We build outdoor switch cabinets, and damp air inside them corrodes contacts overnight. We need a small fan-forced heater that keeps the air in a closed cabinet above its dew point.

1. Volume: 4,000 a year.
2. Heat when called for, not counting what the fan gives off: 90 to 110 W at 115 V, 60 Hz, on branches fused at 5 A.
3. Air must circulate day and night, also while no heat is called for. Air leaving the heater may be at most 30 K warmer than air entering, because cables run nearby.
4. It is screwed upright to the cabinet's vertical panel, from the front, into four 10-32 holes spaced 82.55 mm across and 127 mm up.
5. Room, over everything: 120 mm wide, 135 mm out from the panel, 155 mm high.
6. Mass: 0.8 kg at most. Cabinets travel by truck with the heater fitted; allow for 10 g shocks.
7. The user sets the switching temperature by hand, at least from -10 to 30 °C, on a scale in °C and °F.
8. Line, neutral and earth, up to 2.5 mm², come from a duct below and are connected without opening the heater.
9. If the air stops, the heater must make itself safe unattended. It should recover by itself from a passing blockage, and one failed protective device must not leave it dangerous.
10. The cabinet keeps out water and dust; IP20 is enough. Wire offcuts 2.5 mm thick or more, falling from work above, must not touch bare live parts.
11. Earthed metalwork; 1,000 V for one minute between live parts and earth.
12. A technician must be able to change the fan with hand tools and without cutting a wire.
13. Works cost: 45 dollars at most, with tooling spread over three years.

The maker is a general electrical appliance firm. It has machining, moulding, casting, sheet metal, press work, winding, finishing and wiring in house or nearby, and buys catalogue components.

## Design

**What the numbers ask**

Air carries about 0.33 Wh per m³ and kelvin. With 100 W of heat and about 12 W from a fan motor, a 30 K rise needs 112 / (0.33 × 30) = 11 m³/h through the finished heater.

The mounting holes limit the body more than the 155 mm does. The screws go in from the front, and a 10-32 pan head is about 9.5 mm across, so the body has to fit in 127 - 9.5 = 117.5 mm of height. I make it 111.1 mm high, 101.6 wide and 101.6 deep, with ears above and below.

**Air straight up**

One layout stands the fan upright and blows out of the front. An 80 mm fan then leaves 117.5 - 80 = 37.5 mm of front for knob, scale and rating label, and the warm air meets whoever opens the door.

I lay the fan flat instead, with the element above it. Cabinet air enters through slots in the bottom and low in the sides, and leaves through the top and upper front. A shelf between fan and element keeps warm air from running back round the fan. The thermostat and motor sit in the incoming air, so the thermostat reads the cabinet and not the element.

The fan is a bought 80 × 80 × 25 mm mains type with ball bearings, rated 27 m³/h in free air. Behind slots and screening I expect 17 m³/h or a little more, still to be tested. That gives 112 / (0.33 × 17) = 20 K.

**Bare wire for the heat**

A PTC heater limits its own temperature, but its power moves with the airflow, which makes a 90 to 110 W band hard to hold. It is also a dearer bought unit. The cabinet keeps out water and dust, so open resistance wire will do.

The element is 0.2 mm nickel-chromium 80/20 in four coils of 119 turns, 2.6 mm across. Length is 4 × 119 × π × 2.4 = 3.6 m, which gives 125 ohms cold and about 132 hot: 115² / 132 = 100 W, and 106 W at switch-on. The wire's surface is 22.6 cm², so it carries 4.4 W/cm².

Close-wound, a coil is 23.8 mm long; fitted, it is 56.2 mm, a stretch of 2.4. Two mica supports divide it so that no free span exceeds 18.5 mm. This restrains the soft coils on the truck, and the longer piece of a broken coil stays threaded in at least one support. A break near an end leaves a short piece held only by its weld; whether it can touch earthed metal has to be tried before release.

**Mica, strip and small dies**

Mica sheet 1.5 mm thick takes the heat and insulates. One end plate serves both ends of the element, so one die makes both. Stainless strip links and terminals are riveted to it, and their prongs reach through the mica to the coils. Each end loop hooks over a pip and is spot-welded. At 4,000 heaters a year, 8,000 plates, 8,000 supports and 12,000 links justify simple blanking and progressive dies.

The smallest bare gap from the element to earthed metal is 3.9 mm, from a link's rivet to the hood's front or back wall. The shortest path to earth along the mica is 4.3 mm.

**A hood that screens and senses**

A hood of 0.6 mm stainless steel 430 stands over the coils. Its 360 holes are 2 mm square, so a 2.5 mm wire cannot enter. Its front is closed where it faces the front slots. Its back is closed too: an edge only 1 mm behind the middle link's rivet would let a short offcut roll off the hood and touch it. The back wall has two windows, 8 × 10 mm, for the element's insulated receptacles, and below each a 2 mm slit that lets the hood down over the terminal's tab. The price is airflow: the holes total 1,440 mm², against 2,675 mm² of outlet slots.

The hood also carries two bought discs, which look down through windows at the outer coils from 6.8 mm. One is a cut-out that opens at 85 °C and resets at 65 °C. The other is a one-shot fuse for 120 °C, in series, in case the first fails. Stainless steel leads far less heat away from them than aluminium would.

**A folded shell**

A die-cast or moulded housing needs its own tool, which only 12,000 heaters would pay for in three years. Punched and folded sheet uses standard tools and gives earthed metal everywhere.

The three large folded pieces come to about 105 cm³ of 1.5 mm aluminium 5052-H32, or 0.28 kg. In 1 mm steel they would weigh 0.55 kg and bring the heater to 0.96 kg, over the limit.

The cover is front, sides, top and bottom in one piece, with ears turned out at the back. Slots are 3.2 mm wide at 6.35 mm pitch, so each web is 3.15 mm, over twice the thickness. The cover is deburred and anodised, with the screw seats masked for earthing. A shallow back plate joins its four flaps. It sits 0.5 mm in, so that only the cover bears on the panel.

At 10 g the heater pulls with 0.693 × 98 = 68 N. Sideways is worst, because the screws are closest together that way: acting half the body's depth out, the load puts 68 × 51 / 82.55 = 42 N on the two screws of one side. Each 21 N bends its ear over 8.7 mm; on a strip 15 mm wide that is about 32 MPa, far below the alloy's yield of about 190 MPa.

**One shelf carries the works**

Fan, element, hood and discs all hang on the shelf, so they come out together. Its opening is 78 × 72 mm with the corners cut off, which leaves metal for the fan's M4 clinch nuts. The tabs for the mica and hood, and a leg, are bent from metal that the opening would waste. Tongues in the front and the leg, 0.3 mm above the floor, hold the shelf roughly in place until its four side screws are in.

**Control and wiring**

The bought thermostat covers -18 to 38 °C over 270 degrees of knob. Its dial has marks every 5 °C and 5 °F. Marks alone don't tell the user what is set, so figures 2.4 mm high stand outside them every 10 °C and inside them every 20 °F, clear of the knob. The fan is connected ahead of its contact and runs all the time. A bought feed-through block with three 2.5 mm² spring clamps sits in the bottom, facing the duct. Inside, the live leads end in insulated push-on receptacles. One earth lead goes to the cover and one to the shelf.

**Order of assembly**

1. Clinch nuts and studs; rivet strips to mica and mica to shelf.
2. Thread the coils through the supports, stand these in the shelf, hook and weld the coils, and measure the resistance.
3. Rivet the discs to the hood; fit hood and fan, and plug in the two short leads that join the discs and the element.
4. Fit thermostat, dial, label, block and wiring in the empty cover.
5. Slide the shelf in from behind, screw it, connect it and tie the leads to its leg.
6. Close the back, fit the knob and test.

**Check against the brief**

- Volume: the processes suit 4,000 a year.
- Heat: 100 W hot and 106 W cold at nominal resistance, but the wire's tolerance counts: 110 W allows no less than 115² / 110 = 120 ohms cold. Met only if step 2 passes elements of 121 to 139 ohms cold and no others. With the fan the heater draws 0.98 A, well inside the 5 A branch. It has no overcurrent fuse of its own and relies on that branch.
- Air: constant circulation met. The rise of about 20 K is to be tested, as the hood is a tight passage and its closed back tightens the air's way further.
- Mounting: met, 82.55 × 127 mm.
- Room: met, 106.4 × 122.2 × 139.7 mm over screw heads and knob.
- Mass: met, 0.693 kg. Shock: ears met by calculation; the shelf with its fan, and the coils, to be tested.
- Setting: met, -18 to 38 °C, on a scale with figures in °C and °F.
- Supply: met, three clamps for 2.5 mm², wired from below with the heater closed.
- Overheating: two devices in series, to be tested with a locked rotor and covered slots. The cut-out must reset without the fuse blowing, and with the cut-out bridged the fuse alone must make the heater safe.
- IP20: met by the 3.2 mm slots. Offcuts: met, both for a wire that falls straight in and for a short piece that rolls off the hood. The hood's holes and slits, and the gaps round the receptacles in its back, are all under 2.5 mm, and its lower edge lies 11.7 mm below the element's live metal.
- Earthing: leads go to cover and shelf, and screws bond the back plate and hood to them; continuity to be tested. Insulation: 1,000 V to be tested.
- Fan change: met, but the heater must come off its panel, and two cable ties are cut.
- Cost: not costed; parts, labour and tooling over 12,000 heaters must be added up against the 45 dollars before release. Standard sheet tools, the shared mica plate, the wire element and catalogue parts serve it.

design.py (build123d, millimetres) builds the pieces and their assembly, and ends with product, the parts list, where each made piece names the folder of its shop programs. Its other words: bodies: what moves as one, the first standing still; joins: how the copies of a body hold; joints: a tree, each at 0 in the pose drawn; after: joints that move first; holds_by: the pair that keeps a setting, or hand, or load; flexible: thin and springy; order: each copy with the way it comes from, and how far; show: about six seconds of the product at work; stands: false if it is held, hung or bolted down; mounted: what a wall, door or bench holds; set: formed after fitting; along: threaded on before the wire is fixed; yearly: how many are made in a year; spec: the ratings, loads, sizes and flows of such a product; tools: tool points with their payload; harnesses: wires and cables with their ends, holds and runs, cut to length. Part 1 of 2:

FILE: design.py
"""Fan-forced enclosure heater, 100 W, 115 V. The cabinet's panel is the plane y = 0."""
import math
from build123d import *

# Housing
WIDTH, HEIGHT, DEPTH = 101.6, 111.1, 101.6
OVER_EARS = 139.7
MID = OVER_EARS / 2  # height of the housing's middle
BOTTOM_Z = MID - HEIGHT / 2
T, BEND_R = 1.5, 1.5  # sheet and inside radius
FOLD = T + BEND_R
FLAP_W = 97.6  # top and bottom, between the sides
RELIEF_W, RELIEF_FRONT, RELIEF_PAST = 1.6, 0.9, 1.3  # corner reliefs, and their reach into front and flap
EAR_R = 6.35
MOUNT_X, MOUNT_Z, MOUNT_HOLE = 82.55, 127, 6.35  # for 10-32 screws
SLOTS, SLOT_PITCH, SLOT_W, SLOT_R = 12, 6.35, 3.2, 0.5
SLOT_L, FRONT_SLOT_L = 25.4, 19.05
FRONT_SLOT_Z, SIDE_SLOT_Z = 36.5, -34.5  # from the middle
FLAP_SLOT_Y = (-47.5, -78.5)
FIT = 0.3  # a side, where one folded piece nests in another
BACK_W, BACK_H = WIDTH - 2 * (T + FIT), HEIGHT - 2 * (T + FIT)
BACK_Y = -0.5  # set in, so that only the cover bears on the panel
BACK_FLANGE, BACK_RELIEF = 14, 1
BACK_LIP, BACK_LUG_W = 9, 15  # the end flanges are cut down beside their screws, clear of the shelf's foot
BACK_SCREW_Y, BACK_SCREW_Z = -9.5, 45
M3_CLEAR, COVER_HOLE = 3.4, 3.8  # the cover's holes take up the scatter of the bends
CLINCH = {3: (4.2, 6.3, 1.5), 4: (5.4, 7.9, 2)}  # self-clinching nuts by thread: hole, body, height
M3_HOLE, M4_HOLE = CLINCH[3][0], CLINCH[4][0]
STUD_D, STUD_L, WASHER_T, RING_T, SPRING_WASHER_T = 4, 8, 0.5, 0.8, 0.9  # earth studs, one ring on each
COVER_STUD_Y, COVER_STUD_Z = -36, 67  # in the right side

# Push-on tabs to IEC 61210, by width: latch hole, its distance from the tip, lead-in
SPADES = {2.8: (1.2, 1.7, 0.6), 4.8: (1.4, 3.2, 0.9), 6.3: (1.8, 4.5, 1)}
SPADE_W, SMALL_SPADE_W, SPADE_T, SPADE_L = 6.3, 2.8, 0.8, 8

# Fan: 80 mm square frame
FAN_Y = -56
FAN_S, FAN_T, FAN_PITCH, FAN_HOLE, FAN_FLANGE = 80, 25, 71.5, 4.3, 4
FAN_BORE, FAN_HUB, FAN_BLADES, FAN_ARMS, FAN_ARM = 76, 45, 5, 3, 3.2
FAN_SOCKET_X, FAN_SOCKET_Y, FAN_TABS, FAN_TAB_T = -28, 33, 8, 0.5  # its terminals lie between the flanges

# Shelf: places count from the fan's axis on its underside
SHELF_Z, SHELF_W = 80, BACK_W
SHELF_FRONT, SHELF_REAR = -43.8, 53.5
SHELF_FLANGE_L, SHELF_FLANGE_H, SHELF_SCREW_Z = 82, 15, 10
SIDE_LUG_W, LUG_RELIEF = 16, 2  # each flange is two lugs; the hood's screw is reached between them
TONGUE_X, TONGUE_W, TONGUE_L = 27, 12, 1.4  # two tongues rest in the cover's front, under the label
TONGUE_SLOT_L, TONGUE_SLOT_W = TONGUE_W + 1, T + 0.4
HOOD_TAB_ROOT, MICA_TAB_ROOT, LEG_ROOT, ROOT_PAST = FAN_BORE / 2, 35, 45.5, 1  # all are bent from the opening's metal
OPENING_W, OPENING_L, OPENING_CHAMFER = 2 * (HOOD_TAB_ROOT + ROOT_PAST), 2 * (MICA_TAB_ROOT + ROOT_PAST), 15
TAB_FACE, LEG_FACE = MICA_TAB_ROOT - FOLD, LEG_ROOT - FOLD  # their faces toward the fan's axis
MICA_TAB_W, MICA_TAB_H = 13, 12.5
LEG_W, LEG_H = 15, SHELF_Z - BOTTOM_Z - FIT  # stands on the floor while the screws are out, and carries the leads
FOOT_W, FOOT_H, ARCH_W, ARCH_H = 32, 12, LEG_W + 2 * LUG_RELIEF, 6
LEG_STUD_Z, TIES_Z, TIE_NOTCH = -10, (-39, -26), 4
GROMMET_X, GROMMET_Y = -19, 47.5  # in an open notch, which the back plate closes
GROMMET_HOLE, GROMMET_BORE, GROMMET_D, GROMMET_LIP = 8, 5, 12, 1.8

# Element: 3.6 m of NiCr 80/20 in four coils, 125 ohms cold and 132 hot
COILS, COIL_PITCH, COIL_Z = 4, 16, 20
COIL_D, COIL_WIRE, COIL_TURNS, COIL_FREE = 2.6, 0.2, 119, 45
MICA_L, MICA_LOW, MICA_TOP, MICA_T, MICA_CHAMFER = 70, 2.5, 27.5, 1.5, 5
SUPPORT_Y, SUPPORT_HOLE, SUPPORT_TOP, SUPPORT_WAIST, SUPPORT_ARCH = 10, 3, 26.5, 13, 48
SUPPORT_HOLE_Z = COIL_Z + (SUPPORT_HOLE - COIL_D) / 2  # the coils lie on the bottoms of their holes
TENON_X, TENON_W, TENON_L, MICA_PLAY = 43, 4, 3, 0.3
RIVET_D, RIVET_HOLE, RIVET_SPAN, RIVET_Z = 3, 3.2, ARCH_W + MICA_TAB_W, 7.8
STRIP_T, STRIP_W, STRIP_R, PAD_R = 0.5, 6.4, 0.5, 0.5  # links and terminals
PRONG_W, PRONG_L, PRONG_HOLE = 3.2, 6.3, 3.8
PIP_D, PIP_H, PIP_AT = 1.2, 0.3, 4.6  # the coil's loop hooks over the pip and is spot-welded flat to the prong
COIL_L = 2 * (TAB_FACE - PIP_AT) + PIP_D + COIL_WIRE
PRONG_ROOT = (COIL_PITCH + COIL_WIRE) / 2 - STRIP_R
BLADE_W, BLADE_ROOT = 4.8, 3.6  # push-on tab 4.8 x 0.5, IEC 61210, which points at the open back

# Hood: thin stainless steel, which leads little heat away from the two discs on it
HOOD_T, HOOD_RELIEF = 0.6, 0.5
HOOD_FOLD = 2 * HOOD_T
HOOD_W, HOOD_H, HOOD_TOP = 2 * (HOOD_TAB_ROOT - BEND_R + HOOD_T), 23, MICA_TOP + HOOD_T
HOOD_L = 75  # both end walls stand 3.9 clear of the links' rivets
BLADE_X = COIL_PITCH - BLADE_ROOT - STRIP_R - STRIP_T / 2
BLADE_WINDOW_W, BLADE_WINDOW_H, BLADE_SLIT = 8, 10, 2  # for the receptacles; the slits let the hood down over the blades
SLIT_TOP = SUPPORT_WAIST + MICA_PLAY  # slits in its sides hold the coil supports upright and down
MESH_Y, MESH_HOLE, MESH_PITCH, MESH_COUNT = -9, 2, 2.8, (24, 15)

# Overheat cut-out and thermal fuse: half-inch snap discs of one shape, over the outer coils
CUTOUT_X, CUTOUT_Y, CUTOUT_WINDOW = 20, 22, 14
CUTOUT_CAP, CUTOUT_CAP_H, CUTOUT_BODY, CUTOUT_H, CUTOUT_PITCH = 17, 4.5, 15, 11, 24
CUTOUT_EAR_T, CUTOUT_EAR_W, CUTOUT_TAB_Z = 0.6, 7, 8.5

# Thermostat, knob, dial and label; heights count from the housing's middle
KNOB_X, KNOB_Z = 25, -30.3
STAT_L, STAT_W, STAT_DEEP, STAT_PLATE, STAT_TABS = 40, 21, 22, 1.2, 14
BUSH_D, BUSH_L, BUSH_HOLE = 10, 5.5, 10.2  # M10 x 1
PEG_X, PEG_HOLE = -12, 3.2  # keeps the thermostat from turning
NUT_AF, NUT_T, BUSH_WASHER_D = 14, 3, 15
SHAFT_D, SHAFT_FLAT, SHAFT_L = 6.35, 2.4, 17  # 1/4 in shaft with a flat
TURN, POINTER = 270, -135  # the pointer stands at the warm end
KNOB_D, KNOB_H, KNOB_DRAFT, KNOB_GAP = 19.4, 13.4, 1, 5
RIBS, RIB_D, RIB_H = 8, 1.6, 0.3
INSERT_D, INSERT_BORE, INSERT_L = 12.5, 6.4, 11.5
SET_SCREW_Z, SET_SCREW_L = 5.5, 6  # M3, opposite the pointer
CAP_D, CAP_H, CAP_T, CAP_R = 17.8, 2.2, 0.4, 1.2
LINE_L, LINE_W = 7.3, 0.7  # the black pointer line is a slit that shows the knob under the cap
DIAL_D, SCALE_R, TICK_L, TICK_W, TICK_DEEP = 42, 15.6, 1.4, 0.4, 0.3
DIAL_T = 0.5  # thick enough to engrave
DIAL_HOLE = 17  # the nut clamps on metal, clear of the film
F_TICKS, C_TICKS = 21, 13  # 0 to 100 F inside, -20 to 40 C outside, in fives
F_SPAN, C_SPAN = TURN, TURN * 1.08
BAND_W, BAND_SPAN = 0.9, 63  # the heavy line at the warm end
FIGURES_OFF, SIGN_W, SIGN_H, SIGN_PITCH, STROKE_W = 3.4, 1.1, 2.1, 1.9, 0.3  # width and height between the strokes' middles
STROKES = {"a": (0, 2), "b": (1, 1), "c": (1, -1), "d": (0, -2), "e": (-1, -1), "f": (-1, 1), "g": (0, 0)}
SIGNS = {"0": "abcdef", "1": "bc", "2": "abdeg", "3": "abcdg", "4": "bcfg", "6": "acdefg", "8": "abcdefg",
         "-": "g", "C": "adef", "F": "aefg", "o": "abfg"}  # o is the degree sign
LABEL_L, LABEL_H, LABEL_R, LABEL_T, LABEL_Z = 83.5, 24.5, 3, 0.1, 11

# Feed-through terminal block, 5.08 pitch
BLOCK_Y, BLOCK_W, BLOCK_DEEP, BLOCK_H = -20.75, 18.5, 12.5, 13
POLES, POLE_PITCH = 3, 5.08
BLOCK_FLANGE_W, BLOCK_FLANGE_DEEP, BLOCK_FLANGE_H, BLOCK_SCREWS = 31.5, 6, 8, 26.5
BLOCK_BAND = 2.5  # the plain strip between the cover and the clamps
NECK_W, NECK_DEEP, NECK_H, NECK_PLAY = 16, 10.6, 6, 0.4
TWIN_PITCH, POCKET_W, POCKET_L = 4.6, 4.2, 9  # each pole has two tabs in a pocket of its own
BLOCK_THREAD, COLLAR_H = 2.5, 1.1  # tapped in collars drawn from the cover

UP = (Align.CENTER, Align.CENTER, Align.MIN)
DOWN = (Align.CENTER, Align.CENTER, Align.MAX)
FROM_LEFT, FROM_RIGHT, FROM_FOOT = (Align.MIN, Align.CENTER), (Align.MAX, Align.CENTER), (Align.CENTER, Align.MIN)
ACROSS_KNOB = Pos(0, 0, SET_SCREW_Z) * Rot(0, -90, 0)
ON_BLADE = Pos(-BLADE_ROOT - STRIP_R - STRIP_T / 2, 0, -STRIP_R) * Rot(180, 0, 0)


def flange(root, toward, up, length, height, t=T, r=BEND_R):
    """A square bend with its leg. It starts at root, on the sheet's outer face."""
    plane = Plane(root, x_dir=toward, z_dir=Vector(toward).cross(Vector(up)))
    with BuildPart(mode=Mode.PRIVATE) as bend:
        with BuildSketch(plane):
            with Locations((0, r + t)):
                Circle(r + t)
                Circle(r, mode=Mode.SUBTRACT)
            Rectangle(r + t, r + t, align=Align.MIN, mode=Mode.INTERSECT)
            with Locations((r, r + t)):
                Rectangle(t, height - r - t, align=Align.MIN)
        extrude(amount=length / 2, both=True)
    return bend.part


def spade(width=SPADE_W, thick=SPADE_T):
    """A push-on tab that stands along z, with its lead-in and the hole that the receptacle latches in."""
    hole, from_tip, lead_in = SPADES[width]
    with BuildPart(mode=Mode.PRIVATE) as tab:
        with BuildSketch(Plane.YZ) as outline:
            Rectangle(width, SPADE_L, align=FROM_FOOT)
            chamfer(outline.vertices().group_by(Axis.Y)[-1], lead_in)
            with Locations((0, SPADE_L - from_tip)):
                Circle(hole / 2, mode=Mode.SUBTRACT)
        extrude(amount=thick / 2, both=True)
    return tab.part


def make_cover():
    """Front, sides, and top and bottom with their ears. Origin: the middle of the open back."""
    neck = WIDTH - 2 * (FOLD + RELIEF_W)
    flap_from = -DEPTH + FOLD + RELIEF_PAST
    with BuildPart() as cover:
        with BuildSketch(Plane.XZ.offset(DEPTH)):
            Rectangle(WIDTH - 2 * FOLD, HEIGHT - 2 * FOLD)
            with GridLocations(neck + RELIEF_W, HEIGHT - 2 * FOLD, 2, 2):
                SlotOverall(2 * RELIEF_FRONT, RELIEF_W, rotation=90, mode=Mode.SUBTRACT)
            with Locations((0, FRONT_SLOT_Z)), GridLocations(SLOT_PITCH, 0, SLOTS, 1):
                RectangleRounded(SLOT_W, FRONT_SLOT_L, SLOT_R, mode=Mode.SUBTRACT)
            with Locations((KNOB_X, KNOB_Z)):
                Circle(BUSH_HOLE / 2, mode=Mode.SUBTRACT)
            with Locations((KNOB_X + PEG_X, KNOB_Z)):
                Circle(PEG_HOLE / 2, mode=Mode.SUBTRACT)
            with Locations((0, SHELF_Z + T / 2 - MID)), GridLocations(2 * TONGUE_X, 0, 2, 1):
                Rectangle(TONGUE_SLOT_L, TONGUE_SLOT_W, mode=Mode.SUBTRACT)
        extrude(amount=-T)
        for s in (-1, 1):
            add(flange((s * (WIDTH / 2 - FOLD), -DEPTH, 0), (s, 0, 0), (0, 1, 0), HEIGHT, DEPTH))
            add(flange((0, -DEPTH, s * (HEIGHT / 2 - FOLD)), (0, 0, s), (0, 1, 0), neck, FOLD + RELIEF_PAST))
            with Locations((0, (flap_from - FOLD) / 2, s * (HEIGHT - T) / 2)):
                Box(FLAP_W, -FOLD - flap_from, T)
            add(flange((0, -FOLD, s * (HEIGHT / 2 - T)), (0, 1, 0), (0, 0, s), FLAP_W, MID - HEIGHT / 2 + T))
        corners = cover.edges().filter_by(Axis.Y).group_by(Axis.Z)
        fillet(corners[0] + corners[-1], EAR_R)
        with BuildSketch(Plane.XZ), GridLocations(MOUNT_X, MOUNT_Z, 2, 2):
            Circle(MOUNT_HOLE / 2)
        extrude(amount=T, mode=Mode.SUBTRACT)
        with BuildSketch():  # top and bottom alike
            with Locations([(0, y) for y in FLAP_SLOT_Y]), GridLocations(SLOT_PITCH, 0, SLOTS, 1):
                RectangleRounded(SLOT_W, SLOT_L, SLOT_R)
            with Locations((0, BACK_SCREW_Y)):
                Circle(COVER_HOLE / 2)
        extrude(amount=MID, both=True, mode=Mode.SUBTRACT)
        with BuildSketch(Plane.YZ):  # both sides alike
            with Locations((FAN_Y, SIDE_SLOT_Z)), GridLocations(SLOT_PITCH, 0, SLOTS, 1):
                RectangleRounded(SLOT_W, SLOT_L, SLOT_R)
            with Locations((BACK_SCREW_Y, 0)), GridLocations(0, 2 * BACK_SCREW_Z, 1, 2):
                Circle(COVER_HOLE / 2)
            with Locations((FAN_Y, SHELF_Z + SHELF_SCREW_Z - MID)), GridLocations(FAN_PITCH, 0, 2, 1):
                Circle(COVER_HOLE / 2)
        extrude(amount=WIDTH, both=True, mode=Mode.SUBTRACT)
        with BuildSketch(Plane.YZ), Locations((COVER_STUD_Y, COVER_STUD_Z - MID)):
            Circle(STUD_D / 2)
        extrude(amount=WIDTH, mode=Mode.SUBTRACT)
        with Locations((0, BLOCK_Y, -HEIGHT / 2)):
            Box(NECK_W + NECK_PLAY, NECK_DEEP + NECK_PLAY, T, align=UP, mode=Mode.SUBTRACT)
            with GridLocations(BLOCK_SCREWS, 0, 2, 1):
                Cylinder((BLOCK_THREAD + T) / 2, T + COLLAR_H, align=UP)
                Cylinder(BLOCK_THREAD / 2, T + COLLAR_H, align=UP, mode=Mode.SUBTRACT)
    return cover.part


def make_back_plate():
    # A shallow tray that ties the cover's four flaps together
    flat_w, flat_h = BACK_W - 2 * FOLD, BACK_H - 2 * FOLD
    end_l, side_l = flat_w - 2 * BACK_RELIEF, flat_h - 2 * BACK_RELIEF
    with BuildPart() as plate:
        with BuildSketch(Plane.XZ):
            Rectangle(flat_w, side_l)
            Rectangle(end_l, flat_h)
        extrude(amount=T)
        for s in (-1, 1):
            add(flange((s * flat_w / 2, 0, 0), (s, 0, 0), (0, -1, 0), side_l, BACK_FLANGE))
            for length, height in ((end_l, BACK_LIP), (BACK_LUG_W, BACK_FLANGE)):
                add(flange((0, 0, s * flat_h / 2), (0, 0, s), (0, -1, 0), length, height))
        with BuildSketch(Plane.YZ), Locations((BACK_SCREW_Y - BACK_Y, 0)), GridLocations(0, 2 * BACK_SCREW_Z, 1, 2):
            Circle(M3_HOLE / 2)
        with BuildSketch(), Locations((0, BACK_SCREW_Y - BACK_Y)):
            Circle(M3_HOLE / 2)
        extrude(amount=MID, both=True, mode=Mode.SUBTRACT)
    return plate.part


def shelf_leg():
    face = Plane.XZ.offset(-LEG_FACE)
    with BuildPart(mode=Mode.PRIVATE) as leg:
        add(flange((0, LEG_ROOT, T), (0, -1, 0), (0, 0, -1), LEG_W, LEG_H))
        with BuildSketch(face), Locations((0, T - LEG_H)):
            Rectangle(FOOT_W, FOOT_H, align=FROM_FOOT)
        extrude(amount=-T)
        with BuildSketch(face):
            with Locations((0, T - LEG_H)):
                Rectangle(ARCH_W, ARCH_H, align=FROM_FOOT)
            with Locations((0, LEG_STUD_Z)):
                Circle(STUD_D / 2)
            with Locations([(0, z) for z in TIES_Z]), GridLocations(LEG_W, 0, 2, 1):
                Circle(TIE_NOTCH / 2)
        extrude(amount=-T, mode=Mode.SUBTRACT)
    return leg.part


def make_shelf():
    # Carries the fan below, and the element and its hood on tabs bent up from its opening
    flat_w, lugs_apart = SHELF_W - 2 * FOLD, SHELF_FLANGE_L - SIDE_LUG_W
    with BuildPart() as shelf:
        with BuildSketch(mode=Mode.PRIVATE) as opening:
            Rectangle(OPENING_W, OPENING_L)
            chamfer(opening.vertices(), OPENING_CHAMFER)
            Rectangle(ARCH_W, LEG_ROOT + ROOT_PAST, align=FROM_FOOT)
            with GridLocations(OPENING_W, 0, 2, 1):  # the roots of the tabs and the leg stay
                Rectangle(2 * ROOT_PAST, SIDE_LUG_W, mode=Mode.SUBTRACT)
            with GridLocations(RIVET_SPAN, OPENING_L, 2, 2):
                Rectangle(MICA_TAB_W, 2 * ROOT_PAST, mode=Mode.SUBTRACT)
            with Locations((0, LEG_ROOT)):
                Rectangle(LEG_W, ROOT_PAST, align=FROM_FOOT, mode=Mode.SUBTRACT)
        with BuildSketch():
            with Locations((0, SHELF_FRONT)):
                Rectangle(flat_w - T, SHELF_REAR - SHELF_FRONT, align=FROM_FOOT)
                with GridLocations(2 * TONGUE_X, 0, 2, 1):
                    Rectangle(TONGUE_W, 2 * TONGUE_L)
            Rectangle(SHELF_W - T, lugs_apart - SIDE_LUG_W - 2 * LUG_RELIEF)
            with GridLocations(0, lugs_apart, 1, 2):
                Rectangle(flat_w, SIDE_LUG_W)
            add(opening.sketch, mode=Mode.SUBTRACT)
            with GridLocations(FAN_PITCH, FAN_PITCH, 2, 2):
                Circle(M4_HOLE / 2, mode=Mode.SUBTRACT)
            with GridLocations(2 * TENON_X, 2 * SUPPORT_Y, 2, 2):
                Rectangle(TENON_W + MICA_PLAY, MICA_T + MICA_PLAY, mode=Mode.SUBTRACT)
            with Locations((GROMMET_X, GROMMET_Y)):
                Circle(GROMMET_HOLE / 2, mode=Mode.SUBTRACT)
                Rectangle(GROMMET_HOLE, GROMMET_D, align=FROM_FOOT, mode=Mode.SUBTRACT)
        extrude(amount=T)
        for s in (-1, 1):
            for y in (-lugs_apart / 2, lugs_apart / 2):
                add(flange((s * flat_w / 2, y, 0), (s, 0, 0), (0, 0, 1), SIDE_LUG_W, SHELF_FLANGE_H))
            for x in (-RIVET_SPAN / 2, RIVET_SPAN / 2):
                add(flange((x, s * MICA_TAB_ROOT, 0), (0, -s, 0), (0, 0, 1), MICA_TAB_W, MICA_TAB_H))
            add(flange((s * HOOD_TAB_ROOT, 0, 0), (-s, 0, 0), (0, 0, 1), SIDE_LUG_W, SHELF_FLANGE_H))
        with BuildSketch(Plane.XZ), Locations((0, RIVET_Z)), GridLocations(RIVET_SPAN, 0, 2, 1):
            Circle(RIVET_HOLE / 2)
        with BuildSketch(Plane.YZ), Locations((0, SHELF_SCREW_Z)), GridLocations(FAN_PITCH / 2, 0, 3, 1):
            Circle(M3_HOLE / 2)
        extrude(amount=SHELF_W / 2, both=True, mode=Mode.SUBTRACT)
        add(shelf_leg())
    return shelf.part


def make_hood():
    # Holds cut-out and fuse in the heat that rises from the coils, and screens these from the slots
    flat_w, flat_l = HOOD_W - 2 * HOOD_FOLD, HOOD_L - 2 * HOOD_FOLD
    end_l, side_l = flat_w - 2 * HOOD_RELIEF, flat_l - 2 * HOOD_RELIEF
    with BuildPart() as hood:
        for s in (-1, 1):
            add(flange((s * flat_w / 2, 0, HOOD_TOP), (s, 0, 0), (0, 0, -1), side_l, HOOD_H, HOOD_T, HOOD_T))
        with BuildSketch(Plane.YZ):
            with Locations((0, SHELF_SCREW_Z)):
                Circle(COVER_HOLE / 2)
            with GridLocations(2 * SUPPORT_Y, 0, 2, 1):
                Rectangle(MICA_T + MICA_PLAY, SLIT_TOP, align=FROM_FOOT)
        extrude(amount=HOOD_W, both=True, mode=Mode.SUBTRACT)
        for s in (-1, 1):
            add(flange((0, s * flat_l / 2, HOOD_TOP), (0, s, 0), (0, 0, -1), end_l, HOOD_H, HOOD_T, HOOD_T))
        with Locations((0, HOOD_L / 2, COIL_Z)), GridLocations(2 * BLADE_X, 0, 2, 1):
            Box(BLADE_WINDOW_W, 2 * HOOD_FOLD, BLADE_WINDOW_H, mode=Mode.SUBTRACT)
            Box(BLADE_SLIT, 2 * HOOD_FOLD, COIL_Z, align=DOWN, mode=Mode.SUBTRACT)
        with BuildSketch(Plane.XY.offset(MICA_TOP)):
            Rectangle(flat_w, side_l)
            Rectangle(end_l, flat_l)
            with Locations((0, CUTOUT_Y)), GridLocations(2 * CUTOUT_X, 0, 2, 1):
                Circle(CUTOUT_WINDOW / 2, mode=Mode.SUBTRACT)
                with GridLocations(CUTOUT_PITCH, 0, 2, 1):
                    Circle(RIVET_HOLE / 2, mode=Mode.SUBTRACT)
            with Locations((0, MESH_Y)), GridLocations(MESH_PITCH, MESH_PITCH, *MESH_COUNT):
                Rectangle(MESH_HOLE, MESH_HOLE, mode=Mode.SUBTRACT)
        extrude(amount=HOOD_T)
    return hood.part


def make_mica_plate():
    # Holds one end of the four coils, and keeps the leads off them
    with BuildPart() as plate:
        with BuildSketch() as outline:
            with Locations((0, MICA_LOW)):
                Rectangle(MICA_L, MICA_TOP - MICA_LOW, align=FROM_FOOT)
            chamfer(outline.vertices().group_by(Axis.Y)[0], MICA_CHAMFER)
            with Locations((0, COIL_Z)):
                for count, d in ((COILS, PRONG_HOLE), (COILS - 1, RIVET_HOLE)):
                    with GridLocations(COIL_PITCH, 0, count, 1):
                        Circle(d / 2, mode=Mode.SUBTRACT)
            with Locations((0, RIVET_Z)), GridLocations(RIVET_SPAN, 0, 2, 1):
                Circle(RIVET_HOLE / 2, mode=Mode.SUBTRACT)
        extrude(amount=MICA_T)
    return plate.part


def support_outline():
    inner, outer = TENON_X - TENON_W / 2, TENON_X + TENON_W / 2
    right = [(SUPPORT_ARCH / 2, SUPPORT_WAIST), (MICA_L / 2, T), (inner, T), (inner, T - TENON_L), (outer, T - TENON_L),
             (outer, SUPPORT_WAIST), (MICA_L / 2, SUPPORT_WAIST), (MICA_L / 2, SUPPORT_TOP)]
    return right + [(-x, z) for x, z in reversed(right)]


def make_coil_support():
    # A mica bridge over the fan; the coils pass through it, so that they neither swing nor, if broken, drop
    with BuildPart() as support:
        with BuildSketch():
            Polygon(*support_outline(), align=None)
            with Locations((0, SUPPORT_HOLE_Z)), GridLocations(COIL_PITCH, 0, COILS, 1):
                Circle(SUPPORT_HOLE / 2, mode=Mode.SUBTRACT)
        extrude(amount=MICA_T)
    return support.part


def prong():
    with BuildPart(mode=Mode.PRIVATE) as leg:
        add(flange((PRONG_ROOT, 0, 0), (1, 0, 0), (0, 0, 1), PRONG_W, STRIP_T + PRONG_L, STRIP_T, STRIP_R))
        with Locations(Plane((PRONG_ROOT + STRIP_R, 0, STRIP_T + PIP_AT), z_dir=(-1, 0, 0))):
            Cylinder(PIP_D / 2, PIP_H, align=UP)
            with Locations((0, 0, -STRIP_T)):
                Cylinder(PIP_D / 2, PIP_H, align=UP, mode=Mode.SUBTRACT)
    return leg.part


def make_link():
    # Joins two coils in series; its prongs pass through the mica
    with BuildPart() as link:
        with BuildSketch():
            RectangleRounded(STRIP_W, STRIP_W, PAD_R)
            Rectangle(2 * PRONG_ROOT, PRONG_W)
            Circle(RIVET_HOLE / 2, mode=Mode.SUBTRACT)
        extrude(amount=STRIP_T)
        add([prong(), prong().rotate(Axis.Z, 180)])
    return link.part


def make_terminal():
    # One prong for the last coil and a blade for its lead
    with BuildPart() as terminal:
        with BuildSketch():
            RectangleRounded(STRIP_W, STRIP_W, PAD_R)
            Rectangle(PRONG_ROOT, PRONG_W, align=FROM_LEFT)
            Rectangle(BLADE_ROOT, BLADE_W, align=FROM_RIGHT)
            Circle(RIVET_HOLE / 2, mode=Mode.SUBTRACT)
        extrude(amount=STRIP_T)
        add(prong())
        add(flange((-BLADE_ROOT, 0, STRIP_T), (-1, 0, 0), (0, 0, -1), BLADE_W, 2, STRIP_T, STRIP_R))
        add(ON_BLADE * spade(BLADE_W, STRIP_T))
    return terminal.part


def make_coil():
    with BuildPart() as coil:
        Cylinder(COIL_D / 2, COIL_L, align=UP)
        Hole(COIL_D / 2 - COIL_WIRE)
    return coil.part


def scale_signs():
    """Each sign of the scale's figures and units, with its place. Figures follow the scale, but none is upside down."""
    figures = []
    for side, unit, values, span in ((-1, "oF", range(0, 101, 20), F_SPAN), (1, "oC", range(-20, 41, 10), C_SPAN)):
        r = SCALE_R + side * FIGURES_OFF
        figures.append((unit, Pos(-r, 0, 0)))
        for n, value in enumerate(values):
            angle = span / 2 - span * n / (len(values) - 1)  # warmer clockwise
            figures.append((str(value), Rot(0, 0, angle) * Pos(r, 0, 0) * Rot(0, 0, -90 if angle >= 0 else 90)))
    return [(sign, place * Pos((n - (len(text) - 1) / 2) * SIGN_PITCH, 0, 0))
            for text, place in figures for n, sign in enumerate(text)]


def make_dial():
    signs = scale_signs()
    with BuildPart() as dial:
        Cylinder(DIAL_D / 2, DIAL_T, align=UP)
        Hole(DIAL_HOLE / 2)
        with BuildSketch(Plane.XY.offset(DIAL_T)):
            for start, span, width in ((-C_SPAN / 2, C_SPAN, TICK_W), (POINTER, BAND_SPAN, BAND_W)):
                with BuildLine(mode=Mode.PRIVATE):
                    arc = CenterArc((0, 0), SCALE_R, start, span)
                SlotArc(arc, width)
            for side, ticks, span in ((-1, F_TICKS, F_SPAN), (1, C_TICKS, C_SPAN)):
                with PolarLocations(SCALE_R + side * TICK_L / 2, ticks, -span / 2, span, endpoint=True):
                    Rectangle(TICK_L, TICK_W)
            for stroke, (x, y) in STROKES.items():
                with Locations(*[place * Pos(x * SIGN_W / 2, y * SIGN_H / 4, 0) for sign, place in signs if stroke in SIGNS[sign]]):
                    Rectangle(STROKE_W if x else SIGN_W + STROKE_W, SIGN_H / 2 + STROKE_W if x else STROKE_W)
        extrude(amount=-TICK_DEEP, mode=Mode.SUBTRACT)
    return dial.part


def make_label():
    with BuildPart() as label:
        with BuildSketch():
            RectangleRounded(LABEL_L, LABEL_H, LABEL_R)
        extrude(amount=LABEL_T)
    return label.part


# Bought units and fasteners


def make_fan_frame():
    with BuildPart() as frame:
        with BuildSketch(Plane.XY, Plane.XY.offset(FAN_T - FAN_FLANGE)):
            RectangleRounded(FAN_S, FAN_S, 3.5)
        extrude(amount=FAN_FLANGE)
        Cylinder(FAN_S / 2 - 0.2, FAN_T, align=UP)
        Hole(FAN_BORE / 2)
        Cylinder(FAN_HUB / 2, FAN_ARM, align=UP)
        with BuildSketch(), PolarLocations(FAN_HUB / 2 - 1, FAN_ARMS, -90):
            Rectangle((FAN_BORE - FAN_HUB) / 2 + 1.5, 4.8, align=FROM_LEFT)
        extrude(amount=FAN_ARM)
        with GridLocations(FAN_PITCH, FAN_PITCH, 2, 2):
            Hole(FAN_HOLE / 2)
    return frame.part


def make_fan_rotor():
    low, high, tip = FAN_ARM + 0.4, FAN_T - 0.5, FAN_BORE / 2 - 1
    with BuildPart() as blade:
        for r, lean in ((FAN_HUB / 2 - 4, 48), (tip + 2, 28)):
            c, s = math.cos(math.radians(lean)), math.sin(math.radians(lean))
            half = 0.45 * (high - low) / s
            with BuildSketch(Plane((r, 0, (low + high) / 2), (0, c, s), (1, 0, 0))):
                with BuildLine():
                    ThreePointArc((-half, 0), (0, half * 0.14 + 1), (half, 0))
                    ThreePointArc((half, 0), (0, half * 0.14), (-half, 0))
                make_face()
        loft()
        Cylinder(tip, high, align=UP, mode=Mode.INTERSECT)
    with BuildPart() as rotor:
        with Locations((0, 0, low)):
            Cylinder(FAN_HUB / 2, high - low, align=UP)
        fillet(rotor.edges().sort_by(Axis.Z)[-1], 1.8)
        with PolarLocations(0, FAN_BLADES):
            add(blade.part)
    return rotor.part


def make_fan_socket():
    with BuildPart() as socket:
        with Locations((FAN_SOCKET_X, -FAN_SOCKET_Y, FAN_T / 2)):
            Box(8, 10, FAN_TABS + 8, align=(Align.CENTER, Align.MIN, Align.CENTER))
        Cylinder(FAN_S / 2 - 0.2, FAN_T, align=UP, mode=Mode.SUBTRACT)
    return socket.part


def make_fan_tab():
    return spade(SMALL_SPADE_W, FAN_TAB_T)


def make_cutout_cap():
    with BuildPart() as cap:
        with BuildSketch():
            SlotCenterToCenter(CUTOUT_PITCH, CUTOUT_EAR_W)
            with GridLocations(CUTOUT_PITCH, 0, 2, 1):
                Circle(RIVET_HOLE / 2, mode=Mode.SUBTRACT)
        extrude(amount=CUTOUT_EAR_T)
        Cylinder(CUTOUT_CAP / 2, CUTOUT_CAP_H, align=UP)
    return cap.part


def make_cutout_body():
    # Closed on top: the tabs leave at the sides, straight into their insulated receptacles
    with BuildPart() as body, Locations((0, 0, CUTOUT_H)):
        Cylinder(CUTOUT_BODY / 2, CUTOUT_H - CUTOUT_CAP_H, align=DOWN)
        Box(SPADE_W + 3, CUTOUT_BODY, 2 * (CUTOUT_H - CUTOUT_TAB_Z), align=DOWN)
    return body.part


def make_cutout_tab():
    return spade()


def make_thermostat_bush():
    with BuildPart() as bush:
        Box(STAT_L, STAT_W, STAT_PLATE, align=DOWN)
        Cylinder(BUSH_D / 2, BUSH_L, align=UP)
        Hole(SHAFT_D / 2 + 0.03)
        with Locations((PEG_X, 0)):
            Cylinder(PEG_HOLE / 2 - 0.1, T - 0.2, align=UP)
    return bush.part


def make_thermostat_body():
    with BuildPart() as body:
        with BuildSketch(Plane.XY.offset(-STAT_DEEP)):
            RectangleRounded(STAT_L, STAT_W, 2)
        extrude(amount=STAT_DEEP - STAT_PLATE)
        with Locations((0, 0, -STAT_PLATE)):  # the air reaches the bimetal here
            Box(STAT_L - 10, STAT_W, 5, align=DOWN, mode=Mode.SUBTRACT)
    return body.part


def make_thermostat_tab():
    return spade()


def make_thermostat_spindle():
    with BuildPart() as spindle:
        with Locations((0, 0, -STAT_PLATE)):
            Cylinder(SHAFT_D / 2, SHAFT_L + STAT_PLATE, align=UP)
            Cylinder(7, 3, align=DOWN)  # the setting cam
        with Locations((-SHAFT_FLAT - 1, 0, BUSH_L + 1)):
            Box(2, SHAFT_D, SHAFT_L, align=UP, mode=Mode.SUBTRACT)
    return spindle.part


def make_knob():
    with BuildPart() as knob:
        with BuildSketch():
            Circle(KNOB_D / 2)
        extrude(amount=KNOB_H, taper=KNOB_DRAFT)
        fillet(knob.edges().sort_by(Axis.Z)[-1], 0.4)
        with PolarLocations((KNOB_D - RIB_D) / 2 + RIB_H, RIBS, 180 / RIBS):
            Cone(RIB_D / 2, RIB_D / 4, KNOB_H - 1, align=UP)
        Cylinder(CAP_D / 2 - CAP_T, KNOB_H + CAP_H - CAP_T, align=UP)  # spigot for the cap
        fillet(knob.edges().sort_by(Axis.Z)[-1], CAP_R)
        Cylinder(INSERT_D / 2, INSERT_L, align=UP, mode=Mode.SUBTRACT)
        with Locations(ACROSS_KNOB):
            Cylinder(M3_CLEAR / 2, KNOB_D, align=UP, mode=Mode.SUBTRACT)
    return knob.part


def make_knob_insert():
    # It carries the set screw's thread
    with BuildPart() as insert:
        Cylinder(INSERT_D / 2, INSERT_L, align=UP)
        Hole(INSERT_BORE / 2)
        with Locations(ACROSS_KNOB):
            Cylinder(1.5, INSERT_D, align=UP, mode=Mode.SUBTRACT)
    return insert.part


def make_knob_cap():
    with BuildPart() as cap:
        Cylinder(CAP_D / 2, CAP_H, align=UP)
        fillet(cap.edges().sort_by(Axis.Z)[-1], CAP_R)
        offset(amount=-CAP_T, openings=cap.faces().sort_by(Axis.Z)[0])
        with BuildSketch(Plane.XY.offset(CAP_H)):
            RectangleRounded(LINE_L, LINE_W, LINE_W / 3, align=FROM_LEFT)
        extrude(amount=-CAP_T, mode=Mode.SUBTRACT)
    return cap.part


def make_block_contact():
    tab = spade(SMALL_SPADE_W)
    with BuildPart() as contact:
        with Locations((0, 0, -BLOCK_BAND)):
            Box(3.6, 7, 8, align=DOWN)  # spring clamp
            Box(SPADE_T, TWIN_PITCH + SMALL_SPADE_W, BLOCK_BAND + NECK_H, align=UP)
        with Locations((0, 0, NECK_H)), GridLocations(0, TWIN_PITCH, 1, 2):
            add(tab)
    return contact.part


def make_block_body():
    contact = make_block_contact()
    with BuildPart() as body:
        Box(BLOCK_W, BLOCK_DEEP, BLOCK_H, align=DOWN)
        chamfer(body.edges().filter_by(Axis.X).group_by(Axis.Z)[0], 0.6)
        with BuildSketch():
            RectangleRounded(BLOCK_FLANGE_W, BLOCK_FLANGE_DEEP, 1)
        extrude(amount=-BLOCK_FLANGE_H)
        with Locations((0, 0, -BLOCK_FLANGE_H / 2)), GridLocations(BLOCK_SCREWS, 0, 2, 1):  # the screws show in these windows
            Box(2, BLOCK_FLANGE_DEEP, 3, mode=Mode.SUBTRACT)
        Box(NECK_W, NECK_DEEP, NECK_H + SPADE_L, align=UP)
        with GridLocations(BLOCK_SCREWS, 0, 2, 1):
            Hole(1.4)
        with Locations((0, -BLOCK_DEEP / 2, -3)):  # seams between the poles
            Box(BLOCK_W, 0.6, 0.3, mode=Mode.SUBTRACT)
            with GridLocations(POLE_PITCH, 0, POLES + 1, 1):
                Box(0.6, 0.6, BLOCK_H, align=DOWN, mode=Mode.SUBTRACT)
        with GridLocations(POLE_PITCH, 0, POLES, 1):
            add(contact, mode=Mode.SUBTRACT)
            with Locations((0, 0, NECK_H)):
                Box(POCKET_W, POCKET_L, SPADE_L, align=UP, mode=Mode.SUBTRACT)
            with Locations((0, -BLOCK_DEEP / 2, -5.5)):  # a screwdriver opens the clamp here
                Box(2.8, 6, 3.4, mode=Mode.SUBTRACT)
            with Locations((0, 0, -BLOCK_H)):  # wire entry
                Box(3.6, 4.5, 6, mode=Mode.SUBTRACT)
    return body.part


def make_grommet():
    with BuildPart() as grommet:
        with Locations((0, 0, T + GROMMET_LIP / 2), (0, 0, -GROMMET_LIP / 2)):
            Cylinder(GROMMET_D / 2, GROMMET_LIP)
        fillet(grommet.edges().filter_by(GeomType.CIRCLE), 0.7)
        Cylinder(GROMMET_HOLE / 2, T, align=UP)
        Hole(GROMMET_BORE / 2)
    return grommet.part


def make_screw(d, length):
    """ISO 7045 pan head with a cross recess."""
    head_d, head_h = {2.5: (5, 2.1), 3: (5.6, 2.4), 4: (8, 3.1)}[d]
    with BuildPart() as screw:
        with BuildSketch(Plane.XZ):
            with BuildLine():
                Polyline((0, head_h), (0, 0), (head_d / 2, 0), (head_d / 2, 0.4 * head_h))
                TangentArc((0, head_h), (head_d / 2, 0.4 * head_h), tangent=(1, 0))
            make_face()
        revolve()
        Cylinder(d / 2, length, align=DOWN)
        for plane in (Plane.XZ, Plane.YZ):
            with BuildSketch(plane):
                Polygon((-d / 2, head_h), (0, head_h / 4), (d / 2, head_h), align=None)
            extrude(amount=d / 10, both=True, mode=Mode.SUBTRACT)
    return screw.part


def make_set_screw():
    with BuildPart() as screw:
        Cylinder(1.5, SET_SCREW_L, align=DOWN)
        chamfer(screw.edges().sort_by(Axis.Z)[0], 0.35)
        with BuildSketch():
            RegularPolygon(0.75, 6, major_radius=False)
        extrude(amount=-2, mode=Mode.SUBTRACT)
    return screw.part


def make_nut(d, flats, height):
    with BuildPart() as nut:
        Cylinder(0.58 * flats, height, align=UP)
        chamfer(nut.edges().sort_by(Axis.Z)[-1], 0.06 * flats)
        with BuildSketch():
            RegularPolygon(flats / 2, 6, major_radius=False)
            Circle(d / 2, mode=Mode.SUBTRACT)
        extrude(amount=height, mode=Mode.INTERSECT)
    return nut.part


def make_clinch_nut(d):
    # The serrated ring and the undercut of the shank are left out
    shank, body, height = CLINCH[d]
    with BuildPart() as nut:
        Cylinder(body / 2, height, align=UP)
        Cylinder(shank / 2, 0.9, align=DOWN)
        Hole(d / 2)
    return nut.part


def make_bush_washer():
    with BuildPart() as washer:
        with BuildSketch():
            Circle(BUSH_WASHER_D / 2)
            Circle(BUSH_HOLE / 2, mode=Mode.SUBTRACT)
            with PolarLocations(BUSH_HOLE / 2, 12):
                Rectangle(2, 1.2, mode=Mode.SUBTRACT)
        extrude(amount=WASHER_T)
    return washer.part


def make_toothed_washer():
    with BuildPart() as washer:
        with BuildSketch():
            Circle(3.2)
            with PolarLocations(3.3, 10):
                Rectangle(1.4, 1.2)
            Circle(2.15, mode=Mode.SUBTRACT)
        extrude(amount=WASHER_T)
    return washer.part


def make_spring_washer():
    with BuildPart() as washer:
        with BuildSketch():
            Circle(3.8)
            Circle(2.2, mode=Mode.SUBTRACT)
            Rectangle(4, 0.3, align=FROM_LEFT, mode=Mode.SUBTRACT)
        extrude(amount=SPRING_WASHER_T)
    return washer.part


def make_earth_stud():
    # The ribbed head that sinks flush into the sheet is left out
    with BuildPart() as stud:
        Cylinder(STUD_D / 2, STUD_L, align=UP)
    return stud.part


def make_rivet(grip):
    """DIN 7340 tubular rivet, as set."""
    with BuildPart() as rivet:
        with Locations((0, 0, 0.25), (0, 0, -grip - 0.25)):
            Cylinder(0.75 * RIVET_D, 0.5)
        Cylinder(RIVET_D / 2, grip, align=DOWN)
        Hole(RIVET_D / 2 - 0.5)
    return rivet.part


# Places in the product
TO_FRONT, TO_REAR, TO_FLOOR = Rot(90, 0, 0), Rot(-90, 0, 0), Rot(180, 0, 0)
ON_SHELF = Pos(0, FAN_Y, SHELF_Z)
ON_TABS = [ON_SHELF * Rot(0, 0, a) * Pos(0, TAB_FACE, 0) * TO_FRONT for a in (180, 0)]  # front, rear
LINKS = [ON_TABS[n] * Pos(x, COIL_Z, -STRIP_T) for n, x in ((0, COIL_PITCH), (1, 0), (0, -COIL_PITCH))]
TERMINALS = [ON_TABS[1] * Pos(0, COIL_Z, -STRIP_T) * p for p in PolarLocations(COIL_PITCH, 2, 180)]
ON_CUTOUT, ON_FUSE = [ON_SHELF * Pos(s * CUTOUT_X, CUTOUT_Y, HOOD_TOP) for s in (-1, 1)]
HOOD_SCREWS = [ON_SHELF * Pos(s * HOOD_W / 2, 0, SHELF_SCREW_Z) * Rot(0, s * 90, 0) for s in (-1, 1)]
ON_STUDS = [ON_SHELF * Pos(0, LEG_FACE + T, LEG_STUD_Z) * TO_REAR, Pos(WIDTH / 2 - T, COVER_STUD_Y, COVER_STUD_Z) * Rot(0, -90, 0)]
ON_GROMMET = ON_SHELF * Pos(GROMMET_X, GROMMET_Y, 0)
UNDER_FAN = [ON_SHELF * p * TO_FLOOR * Pos(0, 0, FAN_T) for p in GridLocations(FAN_PITCH, FAN_PITCH, 2, 2)]
ON_DIAL = Pos(KNOB_X, -DEPTH, MID + KNOB_Z) * TO_FRONT
ON_STAT = ON_DIAL * Pos(0, 0, -T)
ON_KNOB = ON_DIAL * Pos(0, 0, KNOB_GAP) * Rot(0, 0, POINTER)
ON_BLOCK = Pos(0, BLOCK_Y, BOTTOM_Z)
CUTOUT_TABS, FUSE_TABS = [[disc * Pos(0, 0, CUTOUT_TAB_Z) * p * Rot(0, 90, 0) for p in PolarLocations(CUTOUT_BODY / 2, 2, -90)]
                          for disc in (ON_CUTOUT, ON_FUSE)]  # front, rear
MOTOR_TABS = [ON_SHELF * Pos(FAN_SOCKET_X, FAN_SOCKET_Y, (s * FAN_TABS - FAN_T) / 2) * TO_REAR for s in (-1, 1)]
SWITCH_TABS = [ON_STAT * Pos(s * STAT_TABS / 2, 0, -STAT_DEEP) * TO_FLOOR for s in (-1, 1)]
LINE_TABS, NEUTRAL_TABS, EARTH_TABS = [[ON_BLOCK * pole * Pos(0, s * TWIN_PITCH / 2, NECK_H) for s in (-1, 1)]
                                       for pole in GridLocations(POLE_PITCH, 0, POLES, 1)]  # front, rear
SHELF_SCREWS = [Pos(s * WIDTH / 2, FAN_Y + y, SHELF_Z + SHELF_SCREW_Z) * Rot(0, s * 90, 0)
                for s in (-1, 1) for y in (-FAN_PITCH / 2, FAN_PITCH / 2)]
BACK_SCREWS = [Pos(s * WIDTH / 2, BACK_SCREW_Y, MID + z) * Rot(0, s * 90, 0)
               for s in (-1, 1) for z in (-BACK_SCREW_Z, BACK_SCREW_Z)]
BACK_SCREWS += [Pos(0, BACK_SCREW_Y, BOTTOM_Z + HEIGHT), Pos(0, BACK_SCREW_Y, BOTTOM_Z) * TO_FLOOR]


def behind(places, grip):
    return [p * TO_FLOOR * Pos(0, 0, grip) for p in places]

if __name__ == "__main__":
    mica, link, terminal, coil = make_mica_plate(), make_link(), make_terminal(), make_coil()
    link_rivet, plate_rivet, disc_rivet = make_rivet(MICA_T + STRIP_T), make_rivet(MICA_T + T), make_rivet(CUTOUT_EAR_T + HOOD_T)
    m3, m4, m2_5, washer = make_screw(3, 6), make_screw(4, 30), make_screw(BLOCK_THREAD, 12), make_toothed_washer()
    m3_nut, m4_nut = make_clinch_nut(3), make_clinch_nut(4)
    assembly = Compound(children=[
        Pos(0, 0, MID) * make_cover(),  # Cover-1
        Pos(0, BACK_Y, MID) * make_back_plate(),  # Back plate-1
        ON_SHELF * make_shelf(),  # Shelf-1
        *[p * mica for p in ON_TABS],  # Mica plate
        *[p * link for p in LINKS],  # Link
        *[p * terminal for p in TERMINALS],  # Terminal
        *[p * Pos(0, 0, STRIP_T + MICA_T) * link_rivet for p in LINKS + TERMINALS],  # Link rivet
        *[p * Pos(s * RIVET_SPAN / 2, RIVET_Z, MICA_T) * plate_rivet for p in ON_TABS for s in (-1, 1)],  # Plate rivet
        *[ON_SHELF * Pos(0, s * SUPPORT_Y + MICA_T / 2, 0) * TO_FRONT * make_coil_support() for s in (-1, 1)],  # Coil support
        *[ON_SHELF * p * Pos(0, -COIL_L / 2, COIL_Z) * TO_REAR * coil for p in GridLocations(COIL_PITCH, 0, COILS, 1)],  # Heating coil
        ON_SHELF * make_hood(),  # Hood-1
        *[p * m3 for p in HOOD_SCREWS],  # Hood screw
        *[p * m3_nut for p in behind(HOOD_SCREWS, HOOD_T + T)],  # Hood nut
        ON_CUTOUT * make_cutout_cap(),  # Cut-out cap-1
        ON_CUTOUT * make_cutout_body(),  # Cut-out body-1
        *[p * make_cutout_tab() for p in CUTOUT_TABS],  # Cut-out tab
        ON_FUSE * make_cutout_cap(),  # Thermal fuse cap-1
        ON_FUSE * make_cutout_body(),  # Thermal fuse body-1
        *[p * make_cutout_tab() for p in FUSE_TABS],  # Thermal fuse tab
        *[p * Pos(s * CUTOUT_PITCH / 2, 0, CUTOUT_EAR_T) * disc_rivet for p in (ON_CUTOUT, ON_FUSE) for s in (-1, 1)],  # Disc rivet
        ON_SHELF * TO_FLOOR * make_fan_frame(),  # Fan frame-1
        ON_SHELF * TO_FLOOR * make_fan_rotor(),  # Fan rotor-1
        ON_SHELF * TO_FLOOR * make_fan_socket(),  # Fan socket-1
        *[p * make_fan_tab() for p in MOTOR_TABS],  # Fan tab
        *[p * washer for p in (*UNDER_FAN, *ON_STUDS)],  # Toothed washer
        *[p * Pos(0, 0, WASHER_T) * m4 for p in UNDER_FAN],  # Fan screw
        *[p * m4_nut for p in behind(UNDER_FAN, FAN_T + T)],  # Fan nut
        ON_GROMMET * make_grommet(),  # Grommet-1
        *[p * Pos(0, 0, -T) * make_earth_stud() for p in ON_STUDS],  # Earth stud
        *[p * Pos(0, 0, WASHER_T + RING_T) * make_spring_washer() for p in ON_STUDS],  # Spring washer
        *[p * Pos(0, 0, WASHER_T + RING_T + SPRING_WASHER_T) * make_nut(STUD_D, 7, 3.2) for p in ON_STUDS],  # Earth nut
        ON_STAT * make_thermostat_bush(),  # Thermostat bush-1
        ON_STAT * make_thermostat_body(),  # Thermostat body-1
        *[p * make_thermostat_tab() for p in SWITCH_TABS],  # Thermostat tab
        ON_STAT * Rot(0, 0, POINTER) * make_thermostat_spindle(),  # Thermostat spindle-1
        ON_DIAL * make_dial(),  # Dial-1
        ON_DIAL * make_bush_washer(),  # Bush washer-1
        ON_DIAL * Pos(0, 0, WASHER_T) * Rot(0, 0, 30) * make_nut(BUSH_D, NUT_AF, NUT_T),  # Panel nut-1
        ON_KNOB * make_knob(),  # Knob-1
        ON_KNOB * make_knob_insert(),  # Knob insert-1
        ON_KNOB * Pos(0, 0, KNOB_H) * make_knob_cap(),  # Knob cap-1
        ON_KNOB * ACROSS_KNOB * Pos(0, 0, SHAFT_FLAT + SET_SCREW_L) * make_set_screw(),  # Set screw-1
        Pos(0, -DEPTH, MID + LABEL_Z) * TO_FRONT * make_label(),  # Label-1
        ON_BLOCK * make_block_body(),  # Terminal block-1
        *[ON_BLOCK * p * make_block_contact() for p in GridLocations(POLE_PITCH, 0, POLES, 1)],  # Block contact
        *[ON_BLOCK * Pos(s * BLOCK_SCREWS / 2, 0, -BLOCK_FLANGE_H) * TO_FLOOR * m2_5 for s in (-1, 1)],  # Block screw
        *[p * m3 for p in SHELF_SCREWS],  # Shelf screw
        *[p * m3_nut for p in behind(SHELF_SCREWS, 2 * T + FIT)],  # Shelf nut
        *[p * m3 for p in BACK_SCREWS],  # Back screw
        *[p * m3_nut for p in behind(BACK_SCREWS, 2 * T + FIT)],  # Back nut
    ])


def copies(name, *numbers):
    return [f"{name}-{n}" for n in numbers]


def point(place, x=0, y=0, z=0):
    return list((place * Pos(x, y, z)).position)


def receptacle(copy, tab, width=SPADE_W, **more):
    """A fully insulated push-on receptacle with one wire in it."""
    return {"on": copy, "by": f"spade {width}", "at": point(tab, z=0.5), "out": list(tab.z_axis.direction), "row": list(tab.y_axis.direction), **more}


def flag(copy, tab, side):
    """The same, with the wire leaving to one side."""
    return {"on": copy, "by": f"flag {SPADE_W}", "at": point(tab, 0, side * SPADE_L / 2, SPADE_L / 2),
            "out": list(tab.y_axis.direction * side), "row": list(tab.z_axis.direction)}


LEFT, RIGHT, FRONT, REAR, BELOW, ABOVE = [-1, 0, 0], [1, 0, 0], [0, -1, 0], [0, 1, 0], [0, 0, -1], [0, 0, 1]
FAN = "mains axial fan 80 x 80 x 25, 115 V 12 W, 27 m3/h, ball bearings, impedance protected, tabs 2.8 x 0.5"
CUTOUT = "bimetal disc thermal cut-out, 85 C, opens when hot, resets itself at 65 C, 250 V 10 A, side tabs"
FUSE = "one-shot disc thermal fuse, 120 C, 250 V 10 A, side tabs"
KNOB = "control knob for a set screw, 19 x 16, 1/4 in shaft, black phenolic, brass insert, aluminium cap with a line"
THERMOSTAT = "adjustable bimetal thermostat -18 to 38 C, 250 V 10 A, bush M10x1, friction spindle with stops at 270 degrees"
BLOCK = "feed-through terminal block, 3 poles, 5.08 mm, spring clamps 2.5 mm2, two shrouded tabs 2.8 x 0.8 a pole, 300 V 15 A"

product = {
    "name": "Fan-forced enclosure heater, 100 W",
    "yearly": 4000,
    "pieces": {
        "Cover": {"folder": "cover", "material": "aluminium 5052-H32", "finish": "aluminium"},
        "Back plate": {"folder": "back_plate", "material": "aluminium 5052-H32", "finish": "aluminium"},
        "Shelf": {"folder": "shelf", "material": "aluminium 5052-H32", "finish": "aluminium"},
        "Hood": {"folder": "hood", "material": "stainless steel 430", "finish": "stainless steel"},
        "Coil support": {"folder": "coil_support", "material": "mica sheet", "finish": "#8c8572 plastic"},
        "Mica plate": {"folder": "mica_plate", "material": "mica sheet", "finish": "#8c8572 plastic"},
        "Link": {"folder": "link", "material": "stainless steel 304", "finish": "stainless steel"},
        "Terminal": {"folder": "terminal", "material": "stainless steel 304", "finish": "stainless steel"},
        "Heating coil": {"folder": "coil", "material": "nichrome", "finish": "steel", "flexible": True},
        "Dial": {"folder": "dial", "material": "polyester film", "finish": "#8e9092 plastic"},
        "Label": {"folder": "label", "material": "polyester film", "finish": "white plastic"},
        "Fan frame": {"bought": FAN, "material": "die-cast aluminium", "finish": "black paint", "grams": 143},
        "Fan rotor": {"bought": FAN, "material": "steel hub with pa6 blades", "finish": "dark grey plastic", "grams": 87},
        "Fan socket": {"bought": FAN, "material": "PBT V0", "finish": "black plastic", "grams": 1},
        "Fan tab": {"bought": FAN, "material": "tinned brass", "finish": "tin", "grams": 0.1},
        "Cut-out cap": {"bought": CUTOUT, "material": "aluminium", "finish": "aluminium", "grams": 2.3},
        "Cut-out body": {"bought": CUTOUT, "material": "phenolic", "finish": "black plastic", "grams": 2.4},
        "Cut-out tab": {"bought": CUTOUT, "material": "tinned brass", "finish": "tin", "grams": 0.4},
        "Thermal fuse cap": {"bought": FUSE, "material": "aluminium", "finish": "aluminium", "grams": 2.3},
        "Thermal fuse body": {"bought": FUSE, "material": "phenolic", "finish": "black plastic", "grams": 2.4},
        "Thermal fuse tab": {"bought": FUSE, "material": "tinned brass", "finish": "tin", "grams": 0.4},
        "Knob": {"bought": KNOB, "material": "phenolic", "finish": "black plastic", "grams": 4},
        "Knob insert": {"bought": KNOB, "material": "brass", "finish": "brass", "grams": 8.6,
                        "threads": [{"male": False, "d": 3, "pitch": 0.5, "from": point(ACROSS_KNOB, z=INSERT_BORE / 2),
                                     "to": point(ACROSS_KNOB, z=INSERT_D / 2)}]},
        "Knob cap": {"bought": KNOB, "material": "aluminium", "finish": "aluminium", "grams": 0.4},
        "Thermostat bush": {"bought": THERMOSTAT, "material": "zinc steel", "finish": "zinc steel", "grams": 10,
                            "threads": [{"male": True, "d": BUSH_D, "pitch": 1, "from": [0, 0, 0], "to": [0, 0, BUSH_L]}]},
        "Thermostat body": {"bought": THERMOSTAT, "material": "phenolic", "finish": "black plastic", "grams": 20},
        "Thermostat tab": {"bought": THERMOSTAT, "material": "tinned brass", "finish": "tin", "grams": 0.4},
        "Thermostat spindle": {"bought": THERMOSTAT, "material": "brass", "finish": "nickel", "grams": 8},
        "Terminal block": {"bought": BLOCK, "material": "PA6 V0", "finish": "#a9aaa8 plastic", "grams": 4},
        "Block contact": {"bought": BLOCK, "material": "tinned copper", "finish": "tin", "grams": 1},
        "Panel nut": {"bought": "thin panel nut M10x1, hexagon 14, 3 thick, brass", "material": "brass", "finish": "nickel", "grams": 2.5,
                      "threads": [{"male": False, "d": BUSH_D, "pitch": 1, "from": [0, 0, 0], "to": [0, 0, NUT_T]}]},
        "Grommet": {"bought": "rubber grommet for an 8 mm hole, 8 x 5, 1.5 mm panel", "material": "rubber", "finish": "black rubber",
                    "grams": 0.5, "flexible": True},
        "Link rivet": {"bought": "hollow steel rivet DIN 7340 3 x 4, rolled over", "set": True, "material": "steel", "finish": "nickel", "grams": 0.2},
        "Plate rivet": {"bought": "hollow steel rivet DIN 7340 3 x 5, rolled over", "set": True, "material": "steel", "finish": "zinc steel", "grams": 0.2},
        "Disc rivet": {"bought": "hollow steel rivet DIN 7340 3 x 3, rolled over", "set": True, "material": "steel", "finish": "nickel", "grams": 0.1},
        "Spring washer": {"bought": "spring lock washer M4, DIN 127 B, 4.1 x 7.6 x 0.9", "material": "zinc steel", "finish": "zinc steel", "grams": 0.2},
        "Toothed washer": {"bought": "toothed lock washer DIN 6797 A4.3", "material": "spring steel", "finish": "zinc steel", "grams": 0.1},
        "Bush washer": {"bought": "lock washer with inner teeth for M10 panel bushes, 10.2 x 15 x 0.5", "material": "spring steel",
                        "finish": "zinc steel", "grams": 0.3},
        "Fan nut": {"bought": "CLINCH M4"},
        "Hood nut": {"bought": "CLINCH M3"},
        "Shelf nut": {"bought": "CLINCH M3"},
        "Back nut": {"bought": "CLINCH M3"},
        "Earth stud": {"bought": "STUD M4x8"},
        "Earth nut": {"bought": "ISO4032 M4"},
        "Fan screw": {"bought": "ISO7045 M4x30"},
